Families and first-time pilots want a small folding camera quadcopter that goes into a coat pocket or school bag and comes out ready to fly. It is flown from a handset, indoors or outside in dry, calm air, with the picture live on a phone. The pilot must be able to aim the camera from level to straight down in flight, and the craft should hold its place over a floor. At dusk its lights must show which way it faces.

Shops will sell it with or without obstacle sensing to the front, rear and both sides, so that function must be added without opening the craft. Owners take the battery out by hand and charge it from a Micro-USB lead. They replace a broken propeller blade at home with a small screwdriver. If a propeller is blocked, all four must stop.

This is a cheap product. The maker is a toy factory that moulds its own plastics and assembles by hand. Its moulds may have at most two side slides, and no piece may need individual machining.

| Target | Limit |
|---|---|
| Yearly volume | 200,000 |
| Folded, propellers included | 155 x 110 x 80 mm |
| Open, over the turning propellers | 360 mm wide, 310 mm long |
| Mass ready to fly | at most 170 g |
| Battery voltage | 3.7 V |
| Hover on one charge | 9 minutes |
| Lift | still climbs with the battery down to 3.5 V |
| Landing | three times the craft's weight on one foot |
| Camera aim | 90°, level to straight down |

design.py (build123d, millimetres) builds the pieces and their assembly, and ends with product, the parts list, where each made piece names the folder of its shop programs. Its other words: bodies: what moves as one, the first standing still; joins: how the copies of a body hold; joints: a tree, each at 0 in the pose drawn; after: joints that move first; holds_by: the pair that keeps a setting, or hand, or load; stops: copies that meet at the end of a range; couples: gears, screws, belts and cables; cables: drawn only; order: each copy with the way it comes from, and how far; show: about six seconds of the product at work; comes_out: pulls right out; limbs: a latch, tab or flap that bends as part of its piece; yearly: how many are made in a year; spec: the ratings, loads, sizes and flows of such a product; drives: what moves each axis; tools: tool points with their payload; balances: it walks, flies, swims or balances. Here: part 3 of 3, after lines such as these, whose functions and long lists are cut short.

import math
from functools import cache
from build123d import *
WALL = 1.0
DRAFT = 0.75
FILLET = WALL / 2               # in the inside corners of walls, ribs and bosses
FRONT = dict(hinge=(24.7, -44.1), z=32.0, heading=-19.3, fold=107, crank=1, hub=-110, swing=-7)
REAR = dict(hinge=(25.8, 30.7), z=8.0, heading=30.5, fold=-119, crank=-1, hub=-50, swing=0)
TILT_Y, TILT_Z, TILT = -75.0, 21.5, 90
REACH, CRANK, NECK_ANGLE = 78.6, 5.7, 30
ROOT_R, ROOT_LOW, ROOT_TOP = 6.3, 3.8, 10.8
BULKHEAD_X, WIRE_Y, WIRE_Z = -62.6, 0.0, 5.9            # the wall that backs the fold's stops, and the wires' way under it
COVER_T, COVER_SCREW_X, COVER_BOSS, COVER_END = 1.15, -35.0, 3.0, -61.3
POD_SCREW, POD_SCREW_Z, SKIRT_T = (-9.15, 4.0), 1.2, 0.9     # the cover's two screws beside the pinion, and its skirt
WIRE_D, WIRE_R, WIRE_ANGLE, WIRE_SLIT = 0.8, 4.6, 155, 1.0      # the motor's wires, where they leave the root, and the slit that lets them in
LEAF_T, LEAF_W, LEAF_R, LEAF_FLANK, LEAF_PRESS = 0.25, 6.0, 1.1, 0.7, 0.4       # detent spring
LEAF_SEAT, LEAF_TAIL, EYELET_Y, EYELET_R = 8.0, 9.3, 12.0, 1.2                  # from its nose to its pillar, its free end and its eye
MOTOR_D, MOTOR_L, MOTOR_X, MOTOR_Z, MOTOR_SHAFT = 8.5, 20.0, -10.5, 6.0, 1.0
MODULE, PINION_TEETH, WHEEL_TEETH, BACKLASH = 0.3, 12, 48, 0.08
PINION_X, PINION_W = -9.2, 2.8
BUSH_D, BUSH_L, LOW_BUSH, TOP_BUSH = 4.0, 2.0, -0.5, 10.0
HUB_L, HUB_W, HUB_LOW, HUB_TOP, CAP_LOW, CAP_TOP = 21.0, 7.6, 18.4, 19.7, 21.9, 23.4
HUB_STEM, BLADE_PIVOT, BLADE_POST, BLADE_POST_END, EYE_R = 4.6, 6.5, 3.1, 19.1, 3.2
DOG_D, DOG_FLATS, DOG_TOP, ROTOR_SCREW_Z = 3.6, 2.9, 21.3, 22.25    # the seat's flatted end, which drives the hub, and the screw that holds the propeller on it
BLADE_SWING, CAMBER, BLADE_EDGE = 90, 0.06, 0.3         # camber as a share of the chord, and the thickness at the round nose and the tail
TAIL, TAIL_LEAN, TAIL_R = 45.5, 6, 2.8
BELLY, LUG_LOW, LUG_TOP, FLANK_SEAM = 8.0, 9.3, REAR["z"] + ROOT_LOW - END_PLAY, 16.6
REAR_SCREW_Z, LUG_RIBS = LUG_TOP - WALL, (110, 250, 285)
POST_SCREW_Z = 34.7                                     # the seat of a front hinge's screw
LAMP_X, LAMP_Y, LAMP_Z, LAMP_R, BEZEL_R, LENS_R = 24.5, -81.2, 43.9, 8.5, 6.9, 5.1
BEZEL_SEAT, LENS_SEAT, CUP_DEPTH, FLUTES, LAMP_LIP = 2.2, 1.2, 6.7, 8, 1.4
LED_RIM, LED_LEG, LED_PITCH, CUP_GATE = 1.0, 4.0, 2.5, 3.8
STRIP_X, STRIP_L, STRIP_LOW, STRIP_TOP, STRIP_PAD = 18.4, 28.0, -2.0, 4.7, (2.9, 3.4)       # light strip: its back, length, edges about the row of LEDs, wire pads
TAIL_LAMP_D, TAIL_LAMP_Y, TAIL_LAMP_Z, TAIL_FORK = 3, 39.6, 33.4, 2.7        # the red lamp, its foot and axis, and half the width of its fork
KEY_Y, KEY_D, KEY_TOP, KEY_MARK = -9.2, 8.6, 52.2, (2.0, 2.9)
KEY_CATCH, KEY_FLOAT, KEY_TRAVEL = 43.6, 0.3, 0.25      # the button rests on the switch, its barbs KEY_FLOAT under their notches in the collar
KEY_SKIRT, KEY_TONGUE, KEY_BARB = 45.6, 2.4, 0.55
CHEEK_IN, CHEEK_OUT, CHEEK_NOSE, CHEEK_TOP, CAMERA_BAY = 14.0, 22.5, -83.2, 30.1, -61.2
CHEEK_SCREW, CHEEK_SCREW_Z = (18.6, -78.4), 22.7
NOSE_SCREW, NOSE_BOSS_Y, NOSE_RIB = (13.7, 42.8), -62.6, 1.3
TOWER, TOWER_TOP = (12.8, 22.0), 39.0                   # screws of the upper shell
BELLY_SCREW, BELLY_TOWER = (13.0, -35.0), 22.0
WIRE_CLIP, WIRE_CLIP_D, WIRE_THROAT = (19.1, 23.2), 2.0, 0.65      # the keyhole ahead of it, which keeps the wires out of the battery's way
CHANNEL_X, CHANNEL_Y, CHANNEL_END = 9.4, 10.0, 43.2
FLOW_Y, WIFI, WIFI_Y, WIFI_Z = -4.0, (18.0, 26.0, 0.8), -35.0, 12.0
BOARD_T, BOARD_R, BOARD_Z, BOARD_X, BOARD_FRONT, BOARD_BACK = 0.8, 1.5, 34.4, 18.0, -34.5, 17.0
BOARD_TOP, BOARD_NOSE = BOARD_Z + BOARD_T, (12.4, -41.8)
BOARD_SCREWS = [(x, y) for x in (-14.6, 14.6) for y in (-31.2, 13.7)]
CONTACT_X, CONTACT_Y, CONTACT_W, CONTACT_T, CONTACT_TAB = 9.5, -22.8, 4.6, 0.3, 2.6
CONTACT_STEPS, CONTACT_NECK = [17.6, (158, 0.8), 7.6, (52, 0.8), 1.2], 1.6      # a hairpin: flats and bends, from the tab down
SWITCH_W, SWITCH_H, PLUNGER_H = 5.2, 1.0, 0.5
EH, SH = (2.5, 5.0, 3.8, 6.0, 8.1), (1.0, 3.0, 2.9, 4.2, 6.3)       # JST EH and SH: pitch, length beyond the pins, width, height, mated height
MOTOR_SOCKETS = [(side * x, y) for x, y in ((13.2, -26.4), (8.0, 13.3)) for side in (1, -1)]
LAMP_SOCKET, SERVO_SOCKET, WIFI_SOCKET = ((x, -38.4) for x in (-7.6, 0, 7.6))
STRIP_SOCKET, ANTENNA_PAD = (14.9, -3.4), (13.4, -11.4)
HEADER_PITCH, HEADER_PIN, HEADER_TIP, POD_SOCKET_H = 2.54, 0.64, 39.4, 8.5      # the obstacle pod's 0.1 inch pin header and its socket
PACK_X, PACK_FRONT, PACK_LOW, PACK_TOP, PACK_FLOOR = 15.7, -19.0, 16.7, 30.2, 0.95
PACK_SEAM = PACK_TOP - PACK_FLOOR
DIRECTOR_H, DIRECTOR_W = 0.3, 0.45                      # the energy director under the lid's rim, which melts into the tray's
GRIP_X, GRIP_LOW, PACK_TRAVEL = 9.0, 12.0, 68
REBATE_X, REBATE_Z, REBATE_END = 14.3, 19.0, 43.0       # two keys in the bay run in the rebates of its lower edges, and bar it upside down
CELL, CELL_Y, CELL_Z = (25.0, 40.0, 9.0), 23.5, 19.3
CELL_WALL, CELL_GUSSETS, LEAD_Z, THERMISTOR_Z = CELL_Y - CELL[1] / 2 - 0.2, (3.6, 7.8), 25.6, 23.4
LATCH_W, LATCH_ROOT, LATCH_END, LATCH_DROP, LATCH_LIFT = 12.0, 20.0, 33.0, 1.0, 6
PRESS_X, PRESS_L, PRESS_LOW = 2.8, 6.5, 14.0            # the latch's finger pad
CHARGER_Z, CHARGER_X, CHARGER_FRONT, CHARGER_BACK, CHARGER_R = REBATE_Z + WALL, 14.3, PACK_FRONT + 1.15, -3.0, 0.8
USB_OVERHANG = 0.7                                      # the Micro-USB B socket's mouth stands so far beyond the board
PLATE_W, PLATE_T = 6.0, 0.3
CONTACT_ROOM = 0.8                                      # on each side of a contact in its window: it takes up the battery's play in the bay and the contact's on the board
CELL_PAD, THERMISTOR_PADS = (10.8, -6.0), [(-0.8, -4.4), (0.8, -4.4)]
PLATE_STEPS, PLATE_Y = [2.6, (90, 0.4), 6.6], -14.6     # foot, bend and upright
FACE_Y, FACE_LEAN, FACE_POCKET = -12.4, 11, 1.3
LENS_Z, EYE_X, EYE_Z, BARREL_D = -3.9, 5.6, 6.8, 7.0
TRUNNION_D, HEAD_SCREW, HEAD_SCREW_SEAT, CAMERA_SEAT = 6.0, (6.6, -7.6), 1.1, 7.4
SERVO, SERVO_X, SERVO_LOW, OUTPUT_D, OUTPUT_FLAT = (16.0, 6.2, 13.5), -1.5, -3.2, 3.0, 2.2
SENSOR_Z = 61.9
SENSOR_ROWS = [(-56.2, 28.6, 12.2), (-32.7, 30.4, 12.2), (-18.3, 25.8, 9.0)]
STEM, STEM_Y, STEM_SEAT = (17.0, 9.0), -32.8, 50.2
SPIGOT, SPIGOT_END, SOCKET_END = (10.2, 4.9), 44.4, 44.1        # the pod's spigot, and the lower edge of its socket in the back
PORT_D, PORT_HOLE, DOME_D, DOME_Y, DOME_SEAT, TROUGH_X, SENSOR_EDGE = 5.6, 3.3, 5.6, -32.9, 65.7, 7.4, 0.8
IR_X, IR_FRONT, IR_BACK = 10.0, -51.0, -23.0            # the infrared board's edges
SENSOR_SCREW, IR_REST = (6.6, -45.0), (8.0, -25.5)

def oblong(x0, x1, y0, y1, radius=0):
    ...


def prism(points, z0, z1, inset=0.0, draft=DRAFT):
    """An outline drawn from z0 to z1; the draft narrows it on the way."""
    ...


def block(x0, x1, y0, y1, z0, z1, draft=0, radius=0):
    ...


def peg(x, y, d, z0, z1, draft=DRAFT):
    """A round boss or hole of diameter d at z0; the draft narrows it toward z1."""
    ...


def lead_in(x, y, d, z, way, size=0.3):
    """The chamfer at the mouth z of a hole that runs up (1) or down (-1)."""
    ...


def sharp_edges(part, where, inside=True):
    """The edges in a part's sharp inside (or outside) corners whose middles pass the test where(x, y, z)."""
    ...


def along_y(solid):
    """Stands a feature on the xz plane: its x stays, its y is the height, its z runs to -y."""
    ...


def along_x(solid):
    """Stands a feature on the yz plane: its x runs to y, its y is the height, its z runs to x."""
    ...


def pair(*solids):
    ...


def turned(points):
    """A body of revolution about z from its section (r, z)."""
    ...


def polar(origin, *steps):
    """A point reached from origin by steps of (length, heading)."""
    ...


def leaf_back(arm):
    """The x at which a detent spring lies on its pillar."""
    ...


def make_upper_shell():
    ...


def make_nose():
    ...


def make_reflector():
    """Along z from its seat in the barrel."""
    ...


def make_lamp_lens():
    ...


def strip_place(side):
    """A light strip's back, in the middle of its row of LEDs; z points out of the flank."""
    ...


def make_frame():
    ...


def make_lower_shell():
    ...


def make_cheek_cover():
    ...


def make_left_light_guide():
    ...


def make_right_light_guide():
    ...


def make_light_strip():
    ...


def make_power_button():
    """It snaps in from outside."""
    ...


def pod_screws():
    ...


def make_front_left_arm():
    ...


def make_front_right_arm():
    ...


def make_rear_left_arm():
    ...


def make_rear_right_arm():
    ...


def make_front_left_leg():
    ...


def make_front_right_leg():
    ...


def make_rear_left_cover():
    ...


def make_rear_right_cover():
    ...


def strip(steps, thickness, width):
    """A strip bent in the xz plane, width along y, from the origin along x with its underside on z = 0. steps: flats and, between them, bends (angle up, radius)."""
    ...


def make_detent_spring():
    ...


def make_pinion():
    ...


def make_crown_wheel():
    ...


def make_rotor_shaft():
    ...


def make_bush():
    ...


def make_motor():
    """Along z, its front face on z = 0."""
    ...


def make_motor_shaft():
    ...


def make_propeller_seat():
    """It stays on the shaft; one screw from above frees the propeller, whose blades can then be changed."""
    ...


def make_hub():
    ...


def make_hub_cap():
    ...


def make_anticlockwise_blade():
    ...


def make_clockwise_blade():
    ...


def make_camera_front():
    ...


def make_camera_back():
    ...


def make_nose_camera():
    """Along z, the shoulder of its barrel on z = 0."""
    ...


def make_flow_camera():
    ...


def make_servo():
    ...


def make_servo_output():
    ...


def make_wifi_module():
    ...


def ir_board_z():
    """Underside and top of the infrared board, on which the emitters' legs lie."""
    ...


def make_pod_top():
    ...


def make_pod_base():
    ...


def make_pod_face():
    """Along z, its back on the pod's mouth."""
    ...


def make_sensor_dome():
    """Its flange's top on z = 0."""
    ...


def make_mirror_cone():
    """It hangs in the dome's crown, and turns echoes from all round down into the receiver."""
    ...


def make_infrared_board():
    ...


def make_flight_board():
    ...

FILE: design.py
def make_battery_contact():
    with BuildPart() as contact:
        add(strip(CONTACT_STEPS, CONTACT_T, CONTACT_W))
        add([block(-1, CONTACT_NECK, way * CONTACT_TAB / 2, way * 5, -1, 1) for way in (-1, 1)], mode=Mode.SUBTRACT)
    return contact.part


def make_contact_plate():
    with BuildPart() as plate:
        add(strip(PLATE_STEPS, PLATE_T, PLATE_W))
    return plate.part


def pack_plan():
    return oblong(-PACK_X, PACK_X, PACK_FRONT, TAIL - 0.1, 1.2)


def pack_windows(y0, y1):
    """Windows in the battery's front for its two contacts and the charge socket."""
    z, half = CHARGER_Z + BOARD_T, CONTACT_W / 2 + CONTACT_ROOM
    return [*pair(along_y(block(CONTACT_X - half, CONTACT_X + half, z + 1.0, z + 6.8, -y0, -y1, radius=0.5))), along_y(block(-4.2, 4.2, z - 0.6, z + 3.1, -y0, -y1, radius=0.6))]


def rebates(grow=0.0):
    return pair(block(REBATE_X - grow, 20, PACK_FRONT - 1, REBATE_END + 2 * grow, PACK_LOW - 1, REBATE_Z + grow))


def press_pad(inset=0.0):
    return block(inset - PRESS_X, PRESS_X - inset, LATCH_END - PRESS_L + inset, LATCH_END - inset - 0.05, PACK_LOW + 0.5 + 2 * inset, PRESS_LOW + inset, DRAFT, 1.5 - inset)


def make_battery_tray():
    floor, rim = PACK_LOW + PACK_FLOOR, PACK_SEAM - 1.2
    with BuildPart() as inside:
        add(prism(pack_plan(), PACK_SEAM, floor, WALL, 0.6))
        add(rebates(WALL), mode=Mode.SUBTRACT)
        # the wall that stops the cell in a crash, its gussets and its notches for the leads; ribs under and beside the cell
        ways = [block(x - w, x + w, -5, 10, PACK_SEAM, z - 0.9, 1) for x, w, z in ((-CELL_PAD[0], 1.0, LEAD_Z), (0, 1.5, THERMISTOR_Z), (CELL_PAD[0], 1.0, LEAD_Z))]
        slope = along_x(prism([(CELL_WALL - 5, floor - 1), (CELL_WALL, floor - 1), (CELL_WALL, rim)], -20, 20, draft=0))
        add([block(-20, 20, CELL_WALL - 1.25, CELL_WALL, floor - 0.2, rim, 0.55).cut(*ways), *pair(*(block(x - 0.6, x + 0.6, -5, CELL_WALL - 0.5, floor - 0.2, rim, 0.55) & slope for x in CELL_GUSSETS)),
             *pair(block(8.4, 9.6, CELL_WALL - 0.5, CELL_Y + 19, floor - 0.2, CELL_Z, DRAFT),
                   *(block(CELL[0] / 2 + 0.2, 20, y - 0.6, y + 0.6, floor - 0.2, rim - 2, 0.55) for y in (CELL_Y - 12, CELL_Y + 12)))], mode=Mode.SUBTRACT)
        fillet(sharp_edges(inside.part, lambda x, y, z: z < CELL_Z + 0.2 or abs(x) > REBATE_X and REBATE_Z + 2 < z < rim - 3, inside=False), FILLET)
    with BuildPart() as tray:
        add(prism(pack_plan(), PACK_SEAM, PACK_LOW, draft=0.6))
        add([inside.part, *rebates(), along_x(prism([(PACK_FRONT - 1, PACK_LOW - 1), (PACK_FRONT + 1.8, PACK_LOW - 1), (PACK_FRONT - 1, PACK_LOW + 1.8)], -20, 20, draft=0))], mode=Mode.SUBTRACT)
        fillet(sharp_edges(tray.part, lambda x, y, z: abs(z - REBATE_Z) < 0.01 and abs(abs(x) - REBATE_X) < 0.01), FILLET)
        add(block(-GRIP_X, GRIP_X, CHANNEL_END + 0.3, TAIL - 0.25, PACK_LOW + 0.3, GRIP_LOW, DRAFT, 0.5))
        # the latch's tongue, its barb and its finger pad
        add(block(-LATCH_W / 2 - 1, LATCH_W / 2 + 1, LATCH_ROOT, LATCH_END + 1, PACK_LOW - 1, floor + 1) - block(-LATCH_W / 2, LATCH_W / 2, 0, LATCH_END, 0, 30), mode=Mode.SUBTRACT)
        barb = [(LATCH_END - 4, PACK_LOW), (LATCH_END - 1.5, PACK_LOW - LATCH_DROP), (LATCH_END, PACK_LOW - LATCH_DROP), (LATCH_END, PACK_LOW)]
        add([along_x(prism(barb, -LATCH_W / 2, LATCH_W / 2, draft=0)), press_pad()])
        add([press_pad(WALL), *pack_windows(PACK_FRONT - 1, PACK_FRONT + 1.5)], mode=Mode.SUBTRACT)
    return tray.part


def make_battery_lid():
    with BuildPart() as lid:
        add(prism(pack_plan(), PACK_SEAM, PACK_TOP, draft=3))
        add(prism(pack_plan(), PACK_SEAM, PACK_SEAM - 0.9, WALL + 0.05, 1) - prism(pack_plan(), PACK_SEAM - 2, PACK_SEAM + 1, 2 * WALL + 0.1, 0))
        ridge = [prism(pack_plan(), PACK_SEAM, PACK_SEAM - DIRECTOR_H, (WALL - way * DIRECTOR_W) / 2, way * 30) for way in (1, -1)]
        add(ridge[0] - ridge[1])
        # ribs that back the contact plates
        back_y = PLATE_Y - PLATE_STEPS[0] - PLATE_STEPS[1][1] + 0.02
        add(pair(*(block(CONTACT_X + x - 0.65, CONTACT_X + x + 0.65, back_y, back_y + 2, PACK_SEAM, PACK_SEAM - 4.5, 0.6) for x in (-1.8, 1.8))))
    return lid.part


def charger_plan():
    return oblong(-CHARGER_X, CHARGER_X, CHARGER_FRONT, CHARGER_BACK, CHARGER_R)


def make_charger_board():
    with BuildPart() as board:
        add(prism(charger_plan(), 0, BOARD_T, draft=0))
    return board.part


# ---------------------------------------------------------------- bought parts
def make_cell():
    with BuildPart() as cell:
        Box(*CELL, align=(Align.CENTER, Align.CENTER, Align.MIN))
        fillet(cell.edges().filter_by(Axis.Y), 2)
    return cell.part


def header_pins(size, z0, z1):
    return [block(k * HEADER_PITCH - size / 2, k * HEADER_PITCH + size / 2, -size / 2, size / 2, z0, z1) for k in (-1, 0, 1)]


def make_pod_header():
    """A surface-mount board stacker with two insulators, in the craft's heights."""
    x, y, top = 1.5 * HEADER_PITCH, HEADER_PITCH / 2, ir_board_z()[0]
    with BuildPart() as header:
        add([*header_pins(HEADER_PIN, HEADER_TIP, top - 1), block(-x, x, -y, y, top - 3.2, top - HEADER_PIN), block(-x, x, -y, y, SPIGOT_END + 0.2, SPIGOT_END + 2.7)])
        add([block(k * HEADER_PITCH - HEADER_PIN / 2, k * HEADER_PITCH + HEADER_PIN / 2, -way * HEADER_PIN / 2, way * 2.5, top - HEADER_PIN, top) for k, way in ((-1, 1), (0, -1), (1, 1))])
    return header.part


def make_pod_socket():
    with BuildPart() as socket:
        add(block(-1.5 * HEADER_PITCH, 1.5 * HEADER_PITCH, -HEADER_PITCH / 2, HEADER_PITCH / 2, 0, POD_SOCKET_H))
        add([*header_pins(HEADER_PIN - 0.02, 2, POD_SOCKET_H), *(lead_in(k * HEADER_PITCH, 0, 0.9, POD_SOCKET_H, -1, 0.45) for k in (-1, 0, 1))], mode=Mode.SUBTRACT)
    return socket.part


def make_switch():
    with BuildPart() as switch:
        add(block(-SWITCH_W / 2, SWITCH_W / 2, -SWITCH_W / 2, SWITCH_W / 2, 0, SWITCH_H, radius=0.5))
        add(peg(0, 0, 2.1, SWITCH_H, 0.6 - KEY_TRAVEL, 0), mode=Mode.SUBTRACT)
    return switch.part


def make_switch_plunger():
    with BuildPart() as plunger:
        add(peg(0, 0, 2.0, 0.6, SWITCH_H + PLUNGER_H, 0))
    return plunger.part


def make_socket(series, ways):
    pitch, ends, width, height, _ = series
    x, y = (pitch * (ways - 1) + ends) / 2, width / 2
    with BuildPart() as socket:
        add(block(-x, x, -y, y, 0, height))
        add([block(0.5 - x, x - 0.5, 0.5 - y, y - 0.5, 1.4, height), block(-0.5, 0.5, 0, y - 0.25, 1.4, height)], mode=Mode.SUBTRACT)
    return socket.part


def make_plug(series, ways):
    """As it sits in its socket; a rib keys it."""
    pitch, ends, width, height, mated = series
    x, y = (pitch * (ways - 1) + ends) / 2, width / 2
    with BuildPart() as plug:
        add([block(0.49 - x, x - 0.49, 0.49 - y, y - 0.49, 1.4, mated), block(-0.4, 0.4, 0, y - 0.3, 2, mated), block(-x, x, 0.2 - y, y - 0.2, mated - 0.8, mated)])
    return plug.part


def make_led(d):
    r, tip = d / 2, 1.72 * d
    with BuildPart() as led:
        add(turned([(0, 0), (r + 0.4, 0), (r + 0.4, LED_RIM), (r, LED_RIM), (r, tip, r - 0.01), (0, tip)]))
        with GridLocations(LED_PITCH, 0, 2, 1):
            Box(0.5, 0.5, LED_LEG, align=(Align.CENTER, Align.CENTER, Align.MAX))
    return led.part


def make_screw(d, length):
    head, high = 0.95 * d, 0.83 * d
    with BuildPart() as screw:
        add(turned([(0, -length), (0.09 * d, -length), (d / 2, 0.8 * d - length), (d / 2, 0), (head, 0), (head, 0.48 * d), (0.66 * d, high), (0, high)]))
        add([block(-0.5 * d, 0.5 * d, -0.11 * d, 0.11 * d, 0.4 * d, 2 * d), block(-0.11 * d, 0.11 * d, -0.5 * d, 0.5 * d, 0.4 * d, 2 * d)], mode=Mode.SUBTRACT)
    return screw.part


# ---------------------------------------------------------------- places
CORNERS = [("front left", FRONT, 1), ("front right", FRONT, -1), ("rear left", REAR, 1), ("rear right", REAR, -1)]
SIDES = (1, -1)
HEAD_PLACE = Pos(0, TILT_Y, TILT_Z)
FORWARD, UPWARD = Rot(90, 0, 0), Rot(180, 0, 0)        # turn a piece's z toward the nose, and a screw's point up
KEY_PLACE = Pos(0, KEY_Y, BOARD_TOP)


def mirrored(angle, side):
    return angle if side > 0 else 180 - angle


def hinge_of(place, side):
    return (side * place["hinge"][0], place["hinge"][1], place["z"])


def arm_place(place, side):
    return Pos(hinge_of(place, side)) * Rot(0, 0, mirrored(place["heading"], side)) * Pos(REACH, -side * place["crank"] * CRANK)


def hub_place(place, side):
    return Pos(arm_place(place, side).position) * Rot(0, 0, mirrored(place["hub"], side))


def blade_places(place, side):
    return [hub_place(place, side) * Rot(0, 0, half) * Pos(BLADE_PIVOT, 0) * Rot(0, 0, side * place["swing"]) for half in (0, 180)]


def motor_place(place, side, x=MOTOR_X):
    return arm_place(place, side) * Plane.YZ.shift_origin((0, 0, MOTOR_Z)).offset(x).location


def spring_place(place, side):
    origin = (side * leaf_back(place), place["hinge"][1] + LEAF_TAIL, place["z"] + ROOT_LOW + LEAF_W / 2)
    return Plane(origin, x_dir=(0, -1, 0), z_dir=(side, 0, 0)).location


def lamp_place(side):
    return Pos(side * LAMP_X, LAMP_Y + BEZEL_SEAT, LAMP_Z) * FORWARD


def strip_socket_place(side):
    return Pos(side * STRIP_SOCKET[0], STRIP_SOCKET[1], BOARD_TOP) * Rot(0, 0, 90 * side)


def emitter_places():
    middle = SENSOR_ROWS[1][0]
    ways = [((0, IR_FRONT), (0, -1)), ((IR_X, middle), (1, 0)), ((0, IR_BACK), (0, 1)), ((-IR_X, middle), (-1, 0))]
    return [Plane((x + 0.05 * u, y + 0.05 * v, SENSOR_Z), x_dir=(v, -u, 0), z_dir=(u, v, 0)).location for (x, y), (u, v) in ways]


if __name__ == "__main__":
    arms = [arm_place(place, side) for _, place, side in CORNERS]
    hubs = [hub_place(place, side) for _, place, side in CORNERS]
    screw, hinge_screw, short_screw = make_screw(1.7, 6), make_screw(1.7, 8), make_screw(1.4, 4)
    hub_screw, small_screw = make_screw(1.4, 3.5), make_screw(1.4, 5)
    reflector, lens, lamp, emitter = make_reflector(), make_lamp_lens(), make_led(5), make_led(3)
    spring, motor, motor_shaft, pinion, wheel = make_detent_spring(), make_motor(), make_motor_shaft(), make_pinion(), make_crown_wheel()
    shaft, bush, seat, hub, cap = make_rotor_shaft(), make_bush(), make_propeller_seat(), make_hub(), make_hub_cap()
    clockwise, anticlockwise = make_clockwise_blade(), make_anticlockwise_blade()
    contact, plate, light_strip = make_battery_contact(), make_contact_plate(), make_light_strip()
    motor_socket, two_way_socket, four_way_socket = make_socket(EH, 2), make_socket(SH, 2), make_socket(SH, 4)
    motor_plug, two_way_plug, four_way_plug = make_plug(EH, 2), make_plug(SH, 2), make_plug(SH, 4)
    assembly = Compound(children=[
        Location() * make_frame(),  # Frame-1
        Location() * make_upper_shell(),  # Upper shell-1
        Location() * make_lower_shell(),  # Lower shell-1
        Location() * make_nose(),  # Nose-1
        Location() * make_cheek_cover(),  # Cheek cover-1
        *[lamp_place(s) * reflector for s in SIDES],  # Reflector
        *[lamp_place(s) * Pos(0, 0, LENS_SEAT) * lens for s in SIDES],  # Lamp lens
        *[lamp_place(s) * Pos(0, 0, -CUP_DEPTH - LED_RIM) * lamp for s in SIDES],  # Lamp
        Plane.YZ.location * make_left_light_guide(),  # Left light guide-1
        Plane((0, 0, 0), x_dir=(0, -1, 0), z_dir=(-1, 0, 0)).location * make_right_light_guide(),  # Right light guide-1
        *[strip_place(s) * light_strip for s in SIDES],  # Light strip
        Pos(0, TAIL_LAMP_Y, TAIL_LAMP_Z) * Rot(-90, 0, 0) * make_led(TAIL_LAMP_D),  # Tail lamp-1
        Pos(0, KEY_Y) * make_power_button(),  # Power button-1
        Pos(0, 0, BOARD_Z) * make_flight_board(),  # Flight board-1
        KEY_PLACE * make_switch(),  # Switch-1
        KEY_PLACE * make_switch_plunger(),  # Switch plunger-1
        *[Plane((s * CONTACT_X, CONTACT_Y - CONTACT_T / 2, BOARD_Z + CONTACT_NECK), x_dir=(0, 0, -1), z_dir=(0, 1, 0)).location * contact for s in SIDES],  # Battery contact
        *[Pos(*p, BOARD_TOP) * motor_socket for p in MOTOR_SOCKETS],  # Motor socket
        *[Pos(*p, BOARD_TOP) * motor_plug for p in MOTOR_SOCKETS],  # Motor plug
        *[strip_socket_place(s) * two_way_socket for s in SIDES],  # Two-way socket
        *[strip_socket_place(s) * two_way_plug for s in SIDES],  # Two-way plug
        Pos(*SERVO_SOCKET, BOARD_TOP) * make_socket(SH, 3),  # Three-way socket-1
        Pos(*SERVO_SOCKET, BOARD_TOP) * make_plug(SH, 3),  # Three-way plug-1
        Pos(0, STEM_Y, BOARD_TOP) * make_pod_socket(),  # Pod socket-1
        Pos(0, STEM_Y) * make_pod_header(),  # Pod header-1
        *[Pos(*p, BOARD_TOP) * four_way_socket for p in (LAMP_SOCKET, WIFI_SOCKET)],  # Four-way socket
        *[Pos(*p, BOARD_TOP) * four_way_plug for p in (LAMP_SOCKET, WIFI_SOCKET)],  # Four-way plug
        Pos(0, WIFI_Y, WIFI_Z) * make_wifi_module(),  # WiFi module-1
        Pos(0, FLOW_Y, BELLY + WALL) * make_flow_camera(),  # Flow camera-1
        arms[0] * make_front_left_arm(),  # Front left arm-1
        arms[1] * make_front_right_arm(),  # Front right arm-1
        arms[2] * make_rear_left_arm(),  # Rear left arm-1
        arms[3] * make_rear_right_arm(),  # Rear right arm-1
        arms[0] * make_front_left_leg(),  # Front left leg-1
        arms[1] * make_front_right_leg(),  # Front right leg-1
        arms[2] * make_rear_left_cover(),  # Rear left cover-1
        arms[3] * make_rear_right_cover(),  # Rear right cover-1
        *[spring_place(p, s) * spring for _, p, s in CORNERS],  # Detent spring
        *[motor_place(p, s) * motor for _, p, s in CORNERS],  # Motor
        *[motor_place(p, s) * motor_shaft for _, p, s in CORNERS],  # Motor shaft
        *[motor_place(p, s, PINION_X) * pinion for _, p, s in CORNERS],  # Pinion
        *[a * wheel for a in arms],  # Crown wheel
        *[a * shaft for a in arms],  # Rotor shaft
        *[a * Pos(0, 0, z) * bush for z in (TOP_BUSH, LOW_BUSH) for a in arms],  # Bush
        *[h * seat for h in hubs],  # Propeller seat
        *[h * hub for h in hubs],  # Hub
        *[h * cap for h in hubs],  # Hub cap
        *[b * clockwise for _, p, s in CORNERS if p["crank"] * s > 0 for b in blade_places(p, s)],  # Clockwise blade
        *[b * anticlockwise for _, p, s in CORNERS if p["crank"] * s < 0 for b in blade_places(p, s)],  # Anticlockwise blade
        HEAD_PLACE * make_camera_front(),  # Camera front-1
        HEAD_PLACE * make_camera_back(),  # Camera back-1
        HEAD_PLACE * Pos(0, -CAMERA_SEAT, LENS_Z) * FORWARD * make_nose_camera(),  # Nose camera-1
        HEAD_PLACE * make_servo(),  # Servo-1
        HEAD_PLACE * make_servo_output(),  # Servo output-1
        Location() * make_pod_top(),  # Pod top-1
        Location() * make_pod_base(),  # Pod base-1
        Pos(0, SENSOR_ROWS[0][0] + WALL, SENSOR_Z) * FORWARD * make_pod_face(),  # Pod face-1
        Pos(0, DOME_Y, DOME_SEAT) * make_sensor_dome(),  # Sensor dome-1
        Pos(0, DOME_Y, DOME_SEAT) * make_mirror_cone(),  # Mirror cone-1
        Pos(0, 0, ir_board_z()[0]) * make_infrared_board(),  # Infrared board-1
        *[place * emitter for place in emitter_places()],  # Emitter
        Location() * make_battery_tray(),  # Battery tray-1
        Location() * make_battery_lid(),  # Battery lid-1
        Pos(0, CELL_Y, CELL_Z) * make_cell(),  # Cell-1
        Pos(0, 0, CHARGER_Z) * make_charger_board(),  # Charger board-1
        *[Pos(s * CONTACT_X, PLATE_Y, CHARGER_Z + BOARD_T) * Rot(0, 0, -90) * plate for s in SIDES],  # Contact plate
        *[Pos(s * FRONT["hinge"][0], FRONT["hinge"][1], POST_SCREW_Z) * UPWARD * hinge_screw for s in SIDES],  # Hinge screw
        *[Pos(s * REAR["hinge"][0], REAR["hinge"][1], REAR_SCREW_Z) * UPWARD * hinge_screw for s in SIDES],  # Hinge screw
        *[Pos(s * TOWER[0], TOWER[1], TOWER_TOP - WALL) * UPWARD * screw for s in SIDES],  # Screw
        *[Pos(s * BELLY_SCREW[0], BELLY_SCREW[1], BELLY_TOWER - WALL) * UPWARD * screw for s in SIDES],  # Screw
        *[Pos(s * CHEEK_SCREW[0], CHEEK_SCREW[1], CHEEK_SCREW_Z) * screw for s in SIDES],  # Screw
        *[Pos(s * NOSE_SCREW[0], NOSE_BOSS_Y + NOSE_RIB, NOSE_SCREW[1]) * Rot(-90, 0, 0) * screw for s in SIDES],  # Screw
        *[a * Pos(COVER_SCREW_X, 0, COVER_BOSS - WALL) * UPWARD * screw for a in arms],  # Screw
        *[Pos(*p, BOARD_TOP) * short_screw for p in BOARD_SCREWS],  # Board screw
        *[h * Pos(s * BLADE_PIVOT, 0, HUB_LOW) * UPWARD * hub_screw for h in hubs for s in SIDES],  # Hub screw
        *[h * Pos(0, 0, ROTOR_SCREW_Z) * short_screw for h in hubs],  # Rotor screw
        *[HEAD_PLACE * Pos(s * HEAD_SCREW[0], HEAD_SCREW_SEAT, HEAD_SCREW[1]) * Rot(-90, 0, 0) * small_screw for s in SIDES],  # Small screw
        *[Pos(s * SENSOR_SCREW[0], SENSOR_SCREW[1], ir_board_z()[0] - WALL) * UPWARD * small_screw for s in SIDES],  # Small screw
        *[a * Pos(*p, POD_SCREW_Z) * UPWARD * small_screw for a in arms for p in pod_screws()],  # Small screw
    ])


# ---------------------------------------------------------------- product
def made(material, finish, *names, **more):
    return {name: {"folder": name.lower().replace(" ", "_"), "material": material, "finish": finish, **more} for name in names}


def copies(name, *numbers):
    return [f"{name}-{n}" for n in numbers]


def spot(location, *point):
    return [round(v, 3) for v in (location * Pos(*point)).position]


def heading(location, *way):
    return [round(v, 5) for v in (location * Pos(*way)).position - location.position]


def put(names, way, travel):
    return {"put": [names] if isinstance(names, str) else names, "from": list(way), "travel": travel}


def first(*names):
    return {"put": list(names)}


UP, DOWN, AHEAD, BEHIND = (0, 0, 1), (0, 0, -1), (0, -1, 0), (0, 1, 0)
BLACK = "#2b2b2d plastic"
bodies, joints, stops, couples, drives, joins, arm_groups, propeller_groups, tucked = {"frame": []}, [], [], [], [], [], [], [], {}

for n, (name, place, side) in enumerate(CORNERS, 1):
    at, hand, title = arm_place(place, side), place["crank"] * side, name.capitalize()
    beam, cover = f"{title} arm-1", f"{title} {'leg' if place is FRONT else 'cover'}-1"
    motor_, motor_shaft_, pinion_, wheel_ = (f"{p}-{n}" for p in ("Motor", "Motor shaft", "Pinion", "Crown wheel"))
    shaft_, seat_, hub_, cap_, rotor_screw, spring_ = (f"{p}-{n}" for p in ("Rotor shaft", "Propeller seat", "Hub", "Hub cap", "Rotor screw", "Detent spring"))
    blades = copies("Clockwise blade" if hand > 0 else "Anticlockwise blade", *((1, 2) if place is FRONT else (3, 4)))
    hub_screws, (top_bush, low_bush) = copies("Hub screw", 2 * n - 1, 2 * n), copies("Bush", n, n + 4)
    cover_screws = [f"Screw-{8 + n}", *copies("Small screw", 2 * n + 3, 2 * n + 4)]
    bodies |= {f"{name} arm": [beam, cover, motor_, top_bush, low_bush, *cover_screws], f"{name} motor": [motor_shaft_, pinion_],
               f"{name} rotor": [shaft_, wheel_, seat_, hub_, cap_, rotor_screw, *hub_screws], f"{name} blade 1": blades[:1], f"{name} blade 2": blades[1:]}
    # an arm folds with its hub across it and both blades laid toward the root
    tucked[name] = {f"{name} rotor": round(mirrored(place["heading"], side) + 90 - mirrored(place["hub"], side), 1),
                    f"{name} blade 1": BLADE_SWING - side * place["swing"], f"{name} blade 2": -BLADE_SWING - side * place["swing"]}
    joints += [{"name": f"{name} fold", "type": "hinge", "on": "frame", "moves": f"{name} arm", "at": spot(at, -REACH, hand * CRANK, 7),
                "axis": [0, 0, math.copysign(1, side * place["fold"])], "range": [0, abs(place["fold"])], "holds_by": [spring_, beam], "lifted": True, "after": dict(tucked[name])},
               {"name": f"{name} rotor", "type": "hinge", "on": f"{name} arm", "moves": f"{name} rotor", "at": spot(at, 0, 0, TOP_BUSH + 1), "axis": UP},
               {"name": f"{name} motor", "type": "hinge", "on": f"{name} arm", "moves": f"{name} motor", "at": spot(at, MOTOR_X - 2, 0, MOTOR_Z), "axis": heading(at, 1, 0, 0)}]
    stops += [{"joint": f"{name} fold", "at": end, "between": [beam, "Frame-1"]} for end in (0, abs(place["fold"]))]
    for k, (pivot, blade_) in enumerate(zip(blade_places(place, side), blades), 1):
        ends = [way * BLADE_SWING - side * place["swing"] for way in (-1, 1)]
        joints.append({"name": f"{name} blade {k}", "type": "hinge", "on": f"{name} rotor", "moves": f"{name} blade {k}",
                       "at": spot(pivot, 0, 0, HUB_TOP + 1), "axis": UP, "range": ends, "holds_by": "load"})
        stops += [{"joint": f"{name} blade {k}", "at": end, "between": [blade_, hub_]} for end in ends]
    couples.append({"follows": f"{name} motor", "drive": f"{name} rotor", "ratio": WHEEL_TEETH / PINION_TEETH, "between": [pinion_, wheel_]})
    # The craft weighs 1.45 N, 9 mm ahead of the rotors' middle: a front rotor hovers at 6900 rpm, 3.3 mN m and 0.41 N, a rear one at 6100 rpm, 2.6 mN m and 0.32 N.
    # A motor of 0.4 ohm takes a rotor to 8900 rpm, 5.5 mN m and 0.69 N on a full cell, to 0.56 N at 3.7 V and to 0.52 N at 3.5 V.
    drives.append({"joint": f"{name} rotor", "by": [motor_, motor_shaft_], "rated": 0.004, "peak": 0.0055, "speed": 53000})
    joins += [[pinion_, motor_shaft_, "press"], [wheel_, shaft_, "press"], [seat_, shaft_, "press"], [top_bush, beam, "press"], [low_bush, cover, "press"],
              [motor_, beam, "press"], [spring_, "Frame-1", "press"]]
    arm_groups += [{"group": f"{name} wheel", "steps": [first(shaft_), put(wheel_, DOWN, 14)]},
                   {"group": f"{name} motor", "steps": [first(motor_, motor_shaft_), put(pinion_, heading(at, 1, 0, 0), 6)]},
                   {"group": f"{name} cover", "steps": [first(cover), put(low_bush, UP, 9)]},
                   {"group": f"{name} arm", "steps": [first(beam), put(top_bush, DOWN, 16), put(f"@{name} wheel", DOWN, 24), put(seat_, UP, 8), put(f"@{name} motor", DOWN, 12),
                                                      put(f"@{name} cover", DOWN, 10), put(cover_screws, DOWN, 10)]}]
    propeller_groups += [{"group": f"{name} propeller", "steps": [first(cap_), put(blades, DOWN, 4), put(hub_, DOWN, 8), put(hub_screws, DOWN, 8)]},
                         put(f"@{name} propeller", UP, 10), put(rotor_screw, UP, 8)]
for joint, rear in ((joints[0], "rear left"), (joints[5], "rear right")):       # the rear arms fold first
    joint["after"] |= {**tucked[rear], f"{rear} fold": abs(REAR["fold"])}


def run(body, radius, *corners, at=Location()):
    """The points and directions of a wire that runs straight from corner to corner and bends round each."""
    corners = [(at * Pos(corner)).position for corner in corners]
    ways = [(b - a).normalized() for a, b in zip(corners, corners[1:])]
    through = [(corners[0], ways[0])]
    for corner, before, after in zip(corners[1:], ways, ways[1:]):
        reach = radius * math.tan(math.radians(before.get_angle(after)) / 2)
        through += [(corner - before * reach, before), (corner + after * reach, after)]
    return [[body, [round(v, 3) for v in point], [round(v, 4) for v in way]] for point, way in (*through, (corners[-1], ways[-1]))]


def wire(d, colour, *runs):
    return {"d": d, "finish": f"{colour} plastic", "through": [point for stretch in runs for point in stretch]}


cables, eh_top, sh_top = [], BOARD_TOP + EH[4], BOARD_TOP + SH[4]
for (name, place, side), (x, y) in zip(CORNERS, MOTOR_SOCKETS):
    hand, hinge, back_x = place["crank"] * side, (-REACH, CRANK), MOTOR_X - MOTOR_L
    for k, colour in zip((-1, 1), ("red", "blue") if hand > 0 else ("white", "black")):
        apart = k * (WIRE_D + 0.1) / 2
        z, z0, pin = WIRE_Z - apart, eh_top + 3 - apart, abs(x) + k * EH[0] / 2
        way_out = polar(hinge, (WIRE_R, WIRE_ANGLE + 6 * k))
        in_arm = [(back_x, 2.9, z), (COVER_SCREW_X - 3, 2.9, z), (BULKHEAD_X + 6, WIRE_Y, z), (BULKHEAD_X - 2.4, WIRE_Y, z),
                  (*polar(hinge, (4.7, 70)), z), (*polar(hinge, (4.6, 112 + 4 * k)), z), (*way_out, z), (*way_out, ROOT_TOP + 0.1)]
        if place is FRONT:
            y0 = place["hinge"][1] + 0.2 - apart
            in_body = [(16.4, y0, z0), (pin - 1, y0, z0), (pin, y, z0), (pin, y, eh_top)]
        else:
            x0, y0 = WIRE_CLIP[0] - apart, WIRE_CLIP[1]
            in_body = [(x0, y0, 27.5), (x0, y0, 38.5 - apart), (TOWER[0] + 3, y + 4 - apart, 40 - 2 * apart), (pin - 2.5, y + 7 - 2 * apart, z0), (pin, y, z0), (pin, y, eh_top)]
        cables.append(wire(WIRE_D, colour, run(f"{name} arm", 3 * WIRE_D, *((u, hand * v, w) for u, v, w in in_arm), at=arm_place(place, side)),
                           run("frame", 3 * WIRE_D, *((side * u, v, w) for u, v, w in in_body))))
for side in SIDES:
    for k, colour in zip((-1, 1), ("black", "yellow")):
        pad, pin = spot(strip_place(side), k * STRIP_PAD[0], STRIP_PAD[1], 0), spot(strip_socket_place(side), k * SH[0] / 2, 0, SH[4])
        x, z = pad[0] - side * 1.55, sh_top + 2.4 - 0.5 * k * side
        cables.append(wire(0.5, colour, run("frame", 1.5, pad, (x, *pad[1:]), (x, pad[1], z), (*pin[:2], z), pin)))
for x, colour in ((-LED_PITCH / 2, "black"), (LED_PITCH / 2, "yellow")):
    cables.append(wire(0.5, colour, run("frame", 1.5, (x, TAIL_LAMP_Y - LED_LEG, TAIL_LAMP_Z), (x, 31, TAIL_LAMP_Z), (x, 22, BOARD_TOP + 3), (x, 15, BOARD_TOP + 3), (x, 15, BOARD_TOP))))
for n, (side, k) in enumerate(((-1, 1), (-1, -1), (1, -1), (1, 1))):
    x, pin, z = side * (LAMP_X + k * LED_PITCH / 2), LAMP_SOCKET[0] + n - 1.5, sh_top + 3.4
    leg_end = LAMP_Y + BEZEL_SEAT + CUP_DEPTH + LED_RIM + LED_LEG
    cables.append(wire(0.5, "black" if k > 0 else "yellow", run("frame", 2, (x, leg_end, LAMP_Z), (x, -64 + 0.3 * k, LAMP_Z), (side * (16 + 0.4 * k), -57 + 0.4 * k, z),
                                                              (pin, -46 + 0.4 * n, z), (pin, LAMP_SOCKET[1], z), (pin, LAMP_SOCKET[1], sh_top))))
    pin, x, z = WIFI_SOCKET[0] + n - 1.5, 3.2 + n, sh_top + 2
    cables.append(wire(0.5, ("red", "black", "white", "yellow")[n], run("frame", 1.8, (x, WIFI_Y - 10.9, WIFI_Z + 3.6), (x, WIFI_Y - 10.9, 27), (x - 1.2, WIFI_Y - 9, 34),
                                                                      (x - 1.2, WIFI_Y - 9, z), (pin, WIFI_SOCKET[1], z), (pin, WIFI_SOCKET[1], sh_top))))
for k, colour in zip((-1, 0, 1), ("black", "red", "white")):
    z, pin, top = 0.7 + 0.55 * k, SERVO_SOCKET[0] + k, sh_top + 2.4
    cables.append(wire(0.5, colour, run("camera", 2, (SERVO_X + SERVO[0] / 2, 0, z), (10, 0, z), at=HEAD_PLACE),
                       run("frame", 2, (15, TILT_Y, TILT_Z + z), (18, TILT_Y, TILT_Z + z), (18, -57, TILT_Z + z + 2), (pin - 2, -54 + 0.6 * k, TILT_Z + z + 2), (pin - 2, -45, 27),
                           (pin - 1, -44, top), (pin, SERVO_SOCKET[1], top), (pin, SERVO_SOCKET[1], sh_top))))
cables += [wire(0.8, "black", run("camera", 2.6, (4.25, -5.6, -5), (8.6, -5.6, -4), (8.2, -0.2, -0.9), (11.5, 0, -0.9), at=HEAD_PLACE),
                run("frame", 2.6, (15, TILT_Y, TILT_Z - 0.9), (18.2, TILT_Y, TILT_Z - 0.9), (18.2, -57.5, 17), (-3.5, -56, WIFI_Z + 1.5), (-3.5, WIFI_Y - 12.8, WIFI_Z + 1.5))),
           wire(0.3, "orange", run("frame", 3, (0, FLOW_Y - 4, 11.6), (0, -11, 11.6), (4.5, -19, WIFI_Z + 1.5), (4.5, WIFI_Y + 12.8, WIFI_Z + 1.5))),
           wire(0.5, "white", run("frame", 3, (*ANTENNA_PAD, BOARD_TOP), (*ANTENNA_PAD, 47.5), (ANTENNA_PAD[0], ANTENNA_PAD[1] + 19, 47.5)))]
for d, colour, (x, y), z in ((1.3, "red", CELL_PAD, LEAD_Z), (1.3, "black", (-CELL_PAD[0], CELL_PAD[1]), LEAD_Z), *((0.5, "white", pad, THERMISTOR_Z) for pad in THERMISTOR_PADS)):
    cables.append(wire(d, colour, run("battery", 3.2 * d, (x, CELL_Y - CELL[1] / 2, z), (x, y, z), (x, y, CHARGER_Z + BOARD_T))))

SOCKETS, PLUGS = ([*copies(f"Motor {part}", 1, 2, 3, 4), *copies(f"Two-way {part}", 1, 2), f"Three-way {part}-1", *copies(f"Four-way {part}", 1, 2)] for part in ("socket", "plug"))
FRONT_FOLDS, REAR_FOLDS = ([f"{end} left fold", f"{end} right fold"] for end in ("front", "rear"))
BLADES_TUCKED = {joint: value for pose in tucked.values() for joint, value in pose.items()}
product = {
    "name": "Folding camera quadcopter",
    "yearly": 200000,
    "pieces": {
        **made("ABS", BLACK, "Frame", "Upper shell", "Lower shell", "Nose", "Cheek cover", "Power button", "Front left arm", "Front right arm", "Rear left arm", "Rear right arm",
               "Front left leg", "Front right leg", "Rear left cover", "Rear right cover", "Hub", "Hub cap", "Camera front", "Camera back", "Pod top", "Pod base", "Pod face",
               "Battery tray", "Battery lid"),
        **made("ABS", "#9a9a9c plastic", "Reflector"),
        **made("ABS", "chrome", "Mirror cone"),
        **made("PC", "clear", "Lamp lens", "Left light guide", "Right light guide"),
        **made("PC", "#151517 plastic", "Sensor dome"),
        **made("PP", BLACK, "Clockwise blade", "Anticlockwise blade"),
        **made("PA6", "white plastic", "Pinion"),
        **made("acetal (POM)", "white plastic", "Crown wheel"),
        **made("acetal (POM)", BLACK, "Propeller seat"),
        **made("stainless steel 304", "stainless steel", "Rotor shaft"),
        **made("stainless spring steel 301", "stainless steel", "Detent spring", flexible=True),
        **made("phosphor bronze", "nickel", "Battery contact", flexible=True),
        **made("brass C260", "nickel", "Contact plate"),
        **made("FR4", "green", "Flight board", "Infrared board", "Charger board", "Light strip"),
        "Motor": {"bought": "coreless motor 8.5 x 20, 3.7 V 7 W, 50000 rpm", "finish": "nickel", "material": "steel", "grams": 4.85},
        "Motor shaft": {"bought": "coreless motor 8.5 x 20, 3.7 V 7 W, 50000 rpm", "finish": "steel", "material": "steel", "grams": 0.15},
        "Servo": {"bought": "micro servo 1.7 g, 3.7 V 0.3 W, 15 mN m", "finish": "black plastic", "material": "ABS", "grams": 1.6},
        "Servo output": {"bought": "micro servo 1.7 g, 3.7 V 0.3 W, 15 mN m", "finish": "white plastic", "material": "acetal (POM)", "grams": 0.1},
        "Switch": {"bought": "tactile switch 5.2 x 5.2 x 1.5, 12 V 50 mA, 1.6 N", "finish": "steel", "material": "PA6", "grams": 0.08},
        "Switch plunger": {"bought": "tactile switch 5.2 x 5.2 x 1.5, 12 V 50 mA, 1.6 N", "finish": "brass", "material": "brass", "grams": 0.02},
        "Bush": {"bought": "oil-filled sintered bronze bush 1.5 x 4 x 2", "finish": "bronze", "material": "sintered bronze", "grams": 0.15},
        "Nose camera": {"bought": "camera module 720p 8.5 x 8.5, 3.3 V 0.2 W", "finish": "#24403a plastic", "material": "PC", "grams": 0.6},
        "Flow camera": {"bought": "optical flow camera module 8 x 8, 3.3 V 0.1 W", "finish": "black plastic", "material": "PC", "grams": 0.4},
        "WiFi module": {"bought": "WiFi video module for two cameras, 3.7 V 0.7 W", "finish": "#1d4f9c plastic", "material": "FR4", "grams": 1.8},
        "Cell": {"bought": "lithium polymer cell 902540, 3.7 V 800 mAh 25 C, with thermistor", "finish": "aluminium", "material": "aluminium", "grams": 19},
        **{f"{name} {part}": {"bought": f"{catalogue} {kind}", "finish": "white plastic", "material": "PA6", "grams": grams}
           for name, catalogue, grams in (("Motor", "JST EH 2-way, 3 A,", 0.12), ("Two-way", "JST SH 2-way, 1 A,", 0.03), ("Three-way", "JST SH 3-way, 1 A,", 0.04), ("Four-way", "JST SH 4-way, 1 A,", 0.05))
           for part, kind in (("socket", "header"), ("plug", "crimp housing"))},
        "Pod header": {"bought": "board stacker pin header 1 x 3, 2.54 pitch, 3 A", "finish": "tin", "material": "brass", "grams": 0.33},
        "Pod socket": {"bought": "socket strip 1 x 3, 2.54 pitch, 3 A", "finish": "black plastic", "material": "PA6", "grams": 0.2},
        "Lamp": {"bought": "LED 5", "finish": "white"},
        "Emitter": {"bought": "LED 3", "finish": "#101018 plastic"},      # a 940 nm infrared emitter of this size
        "Tail lamp": {"bought": "LED 3", "finish": "red plastic"},      # a diffused red one
        "Screw": {"bought": "TAPPING 1.7x6", "finish": "blackened steel"},
        "Hinge screw": {"bought": "TAPPING 1.7x8", "finish": "blackened steel"},
        "Board screw": {"bought": "TAPPING 1.4x4"},
        "Rotor screw": {"bought": "TAPPING 1.4x4", "finish": "blackened steel"},
        "Hub screw": {"bought": "TAPPING 1.4x3.5", "finish": "blackened steel"},
        "Small screw": {"bought": "TAPPING 1.4x5", "finish": "blackened steel"},
    },
    "bodies": {**bodies,
               "camera": ["Camera front-1", "Camera back-1", "Nose camera-1", "Servo-1", *copies("Small screw", 1, 2)],
               "battery": ["Battery tray-1", "Battery lid-1", "Cell-1", "Charger board-1", *copies("Contact plate", 1, 2)],
               "button": ["Power button-1", "Switch plunger-1"]},      # the button only rests on the plunger, and can lift KEY_FLOAT off it
    "joins": [*joins,
              *([f"Reflector-{n}", "Nose-1", "glue"] for n in (1, 2)), *([f"Lamp lens-{n}", f"Reflector-{n}", "glue"] for n in (1, 2)),
              *([f"Lamp-{n}", f"Reflector-{n}", "glue"] for n in (1, 2)), *([f"{side} light guide-1", "Upper shell-1", "glue"] for side in ("Left", "Right")),
              *([name, "Flight board-1", "solder"] for name in ("Switch-1", *copies("Battery contact", 1, 2), *SOCKETS, "Pod socket-1")),
              *([plug, socket, "press"] for plug, socket in zip(PLUGS, SOCKETS)),       # held by their contacts and a friction lock
              *([name, "Charger board-1", "solder"] for name in copies("Contact plate", 1, 2)), *([name, "Infrared board-1", "solder"] for name in copies("Emitter", 1, 2, 3, 4)),
              ["WiFi module-1", "Lower shell-1", "glue"], ["Flow camera-1", "Lower shell-1", "glue"], ["Nose camera-1", "Camera front-1", "glue"], ["Servo-1", "Camera front-1", "glue"],
              *([name, "Frame-1", "glue"] for name in (*copies("Light strip", 1, 2), "Tail lamp-1")),
              ["Pod face-1", "Pod base-1", "glue"], ["Sensor dome-1", "Pod top-1", "glue"], ["Mirror cone-1", "Sensor dome-1", "glue"],
              ["Pod header-1", "Infrared board-1", "solder"], ["Pod header-1", "Pod socket-1", "press"], ["Pod base-1", "Upper shell-1", "snap"],
              ["Cell-1", "Battery tray-1", "glue"], ["Charger board-1", "Battery tray-1", "glue"], ["Battery lid-1", "Battery tray-1", "weld"]],      # the lid is welded by ultrasound
    "joints": [*joints,
               {"name": "camera tilt", "type": "hinge", "on": "frame", "moves": "camera", "at": [CHEEK_IN + 0.5, TILT_Y, TILT_Z], "axis": [1, 0, 0], "range": [0, TILT]},
               {"name": "battery", "type": "slide", "on": "frame", "moves": "battery", "at": [0, CELL_Y, CELL_Z], "axis": BEHIND, "range": [0, PACK_TRAVEL], "comes_out": True,
                "after": {"latch": LATCH_LIFT}},
               {"name": "power key", "type": "slide", "on": "frame", "moves": "button", "at": [0, KEY_Y, KEY_SKIRT + 1], "axis": DOWN, "range": [0, KEY_TRAVEL],
                "holds_by": ["Switch-1", "Switch plunger-1"]}],
    "limbs": [{"name": "latch", "of": "Battery tray-1", "box": [[-LATCH_W / 2 - 0.4, LATCH_ROOT, PRESS_LOW - 0.5], [LATCH_W / 2 + 0.4, LATCH_END + 0.4, PACK_LOW + 1.5]],
               "at": [0, LATCH_ROOT, PACK_LOW + 0.5], "axis": [1, 0, 0], "range": [0, LATCH_LIFT]},
              *({"name": f"key tongue {k}", "of": "Power button-1", "at": [s * (KEY_D - WALL) / 2, KEY_Y, KEY_TOP - 2.2], "axis": [0, s, 0], "range": [0, 4],
                 "box": [[min(s * 2.6, s * 5.5), -KEY_TONGUE / 2 - 0.4, KEY_CATCH - 2], [max(s * 2.6, s * 5.5), KEY_TONGUE / 2 + 0.4, KEY_TOP - 2.2]]} for k, s in enumerate(SIDES, 1))],
    "stops": [*stops, {"joint": "battery", "at": 0, "between": ["Battery tray-1", "Frame-1"]}, {"joint": "camera tilt", "at": 0, "between": ["Camera back-1", "Lower shell-1"]},
              {"joint": "power key", "at": KEY_TRAVEL, "between": ["Switch plunger-1", "Switch-1"]}],
    "couples": couples,
    "drives": [*drives, {"joint": "camera tilt", "by": ["Servo output-1", "Servo-1"], "rated": 0.008, "peak": 0.015, "speed": 300}],
    "tools": [{"on": "Nose camera-1", "at": spot(HEAD_PLACE, 0, FACE_Y, LENS_Z), "payload_kg": 0}],
    "balances": True,
    # VBAT, 3.7 V, 4.5 A in hover and 9.7 A at full throttle: cell - 22 AWG leads - protection, which trips at 16 A - contact plates - battery contacts - J1.
    #   Motors, 1.45 A in front and 1.2 A behind in hover, 2.3 A in bursts, ramped up by U1: Q1 to Q4, J2 to J5 (3 A), a 26 AWG pair through each arm.
    #   U1 reads each motor's current on a shunt and an amplifier (U6 to U9) of its own, holds it to 3 A, and stops all four if one stays there for 0.2 s (a blocked rotor). They have no brake or encoder.
    #   U10, a watchdog chip, resets U1 if the loop that reads these currents gives no pulse for 0.1 s; resistors then hold the gates of Q1 to Q4 off.
    # VSW, 3.7 V, 0.5 A: VBAT through the latch Q5, which the power button closes. At the button or the handset's stop key, U1 cuts Q1 to Q4.
    #   Head lamps, 18 mA each: Q7, J6, a pair each. Light strips, 25 mA each: Q7, J11 and J12, a pair each. Tail lamp, 18 mA: Q7, a soldered pair. Tilt servo, 80 mA: U1's pulse, J7, three wires through the left trunnion.
    #   WiFi module, 270 mA: J8, supply and serial pair; it feeds both cameras by their own cables. Obstacle pod, 20 mA with pulses of 100: J9, which the three pins of its header (earth, supply, signal) meet as it seats.
    # 3.3 V, 40 mA: U5 from VSW, for controller U1, gyro U2, barometer U3 and radio U4 with its wire aerial.
    # 5 V, 0.3 A: the battery's USB socket, for its charger, which reads the cell's thermistor by a pair of wires.
    "cables": cables,
    "order": [
        *arm_groups,
        {"group": "camera", "steps": [first("Camera front-1"), put("Nose camera-1", BEHIND, 14), put(["Servo-1", "Servo output-1"], BEHIND, 8), put("Camera back-1", BEHIND, 8),
                                      put(copies("Small screw", 1, 2), BEHIND, 18)]},
        {"group": "belly", "steps": [first("Lower shell-1"), put(["WiFi module-1", "Flow camera-1"], UP, 16), put("@camera", UP, 20),
                                     put("Cheek cover-1", UP, 16), put(copies("Screw", 5, 6), UP, 15)]},
        *({"group": f"lamp {n}", "steps": [first(f"Reflector-{n}"), put(f"Lamp lens-{n}", AHEAD, 4), put(f"Lamp-{n}", BEHIND, 10)]} for n in (1, 2)),
        {"group": "nose", "steps": [first("Nose-1"), put("@lamp 1", AHEAD, 16), put("@lamp 2", AHEAD, 16)]},
        {"group": "board", "steps": [first("Flight board-1"), put(["Switch-1", "Switch plunger-1"], UP, 4), put([*SOCKETS, "Pod socket-1"], UP, 4), put(copies("Battery contact", 1, 2), DOWN, 4)]},
        {"group": "infrared", "steps": [first("Infrared board-1"), put(copies("Emitter", 1, 2, 3, 4), UP, 5), put("Pod header-1", DOWN, 4)]},
        {"group": "pod top", "steps": [first("Pod top-1"), put("Sensor dome-1", DOWN, 12), put("Mirror cone-1", DOWN, 10)]},
        {"group": "pod", "steps": [first("Pod base-1"), put("@infrared", UP, 25), put("@pod top", UP, 8), put(copies("Small screw", 3, 4), DOWN, 12), put("Pod face-1", AHEAD, 5)]},
        {"group": "back", "steps": [first("Upper shell-1"), put("Left light guide-1", (-1, 0, 0), 5), put("Right light guide-1", (1, 0, 0), 5)]},
        {"group": "charger", "steps": [first("Charger board-1"), put(copies("Contact plate", 1, 2), UP, 5)]},
        {"group": "battery", "steps": [first("Battery tray-1"), {"put": ["@charger"], "path": [[0, USB_OVERHANG + 0.1, 0], [0, 0, 12]]}, put("Cell-1", UP, 12), put("Battery lid-1", UP, 6)]},
        first("Frame-1"), put(copies("Detent spring", 3, 4), DOWN, 8), put("@rear left arm", DOWN, 12), put("@rear right arm", DOWN, 12),
        put("@belly", DOWN, 30), put([*copies("Hinge screw", 3, 4), *copies("Screw", 3, 4)], DOWN, 25),
        put("@nose", AHEAD, 12), put(copies("Screw", 7, 8), BEHIND, 10),
        put("@board", UP, 20), put(copies("Board screw", 1, 2, 3, 4), UP, 10), put(copies("Light strip", 1, 2), UP, 8), put("Tail lamp-1", UP, 8),
        put(copies("Detent spring", 1, 2), UP, 8), put("@front left arm", UP, 12), put("@front right arm", UP, 12),
        put(PLUGS, UP, 8), put("@back", UP, 25), put([*copies("Hinge screw", 1, 2), *copies("Screw", 1, 2)], DOWN, 38), put("Power button-1", UP, 18), put("@pod", UP, 14),
        *propeller_groups, put("@battery", BEHIND, PACK_TRAVEL)],
    "show": [{"move": BLADES_TUCKED, "seconds": 0.5}, {"move": dict.fromkeys(REAR_FOLDS, -REAR["fold"]), "seconds": 0.6},
             {"move": dict.fromkeys(FRONT_FOLDS, FRONT["fold"]), "seconds": 0.6}, {"move": dict.fromkeys(FRONT_FOLDS, 0), "seconds": 0.6},
             {"move": dict.fromkeys(REAR_FOLDS, 0), "seconds": 0.6}, {"move": dict.fromkeys(BLADES_TUCKED, 0), "seconds": 0.5},
             {"move": {"power key": KEY_TRAVEL}, "seconds": 0.2}, {"move": {"power key": 0}, "light": True, "seconds": 0.2},
             *({"move": {**{f"{name} rotor": -place["crank"] * side * turns * 360 for name, place, side in CORNERS}, "camera tilt": tilt}, "seconds": 1.5, "steady": True}
               for turns, tilt in ((3, TILT), (6, 0)))],
    "spec": {"grams": 130, "volts": 3.7, "watts": 17, "run_hours": 0.15},
}
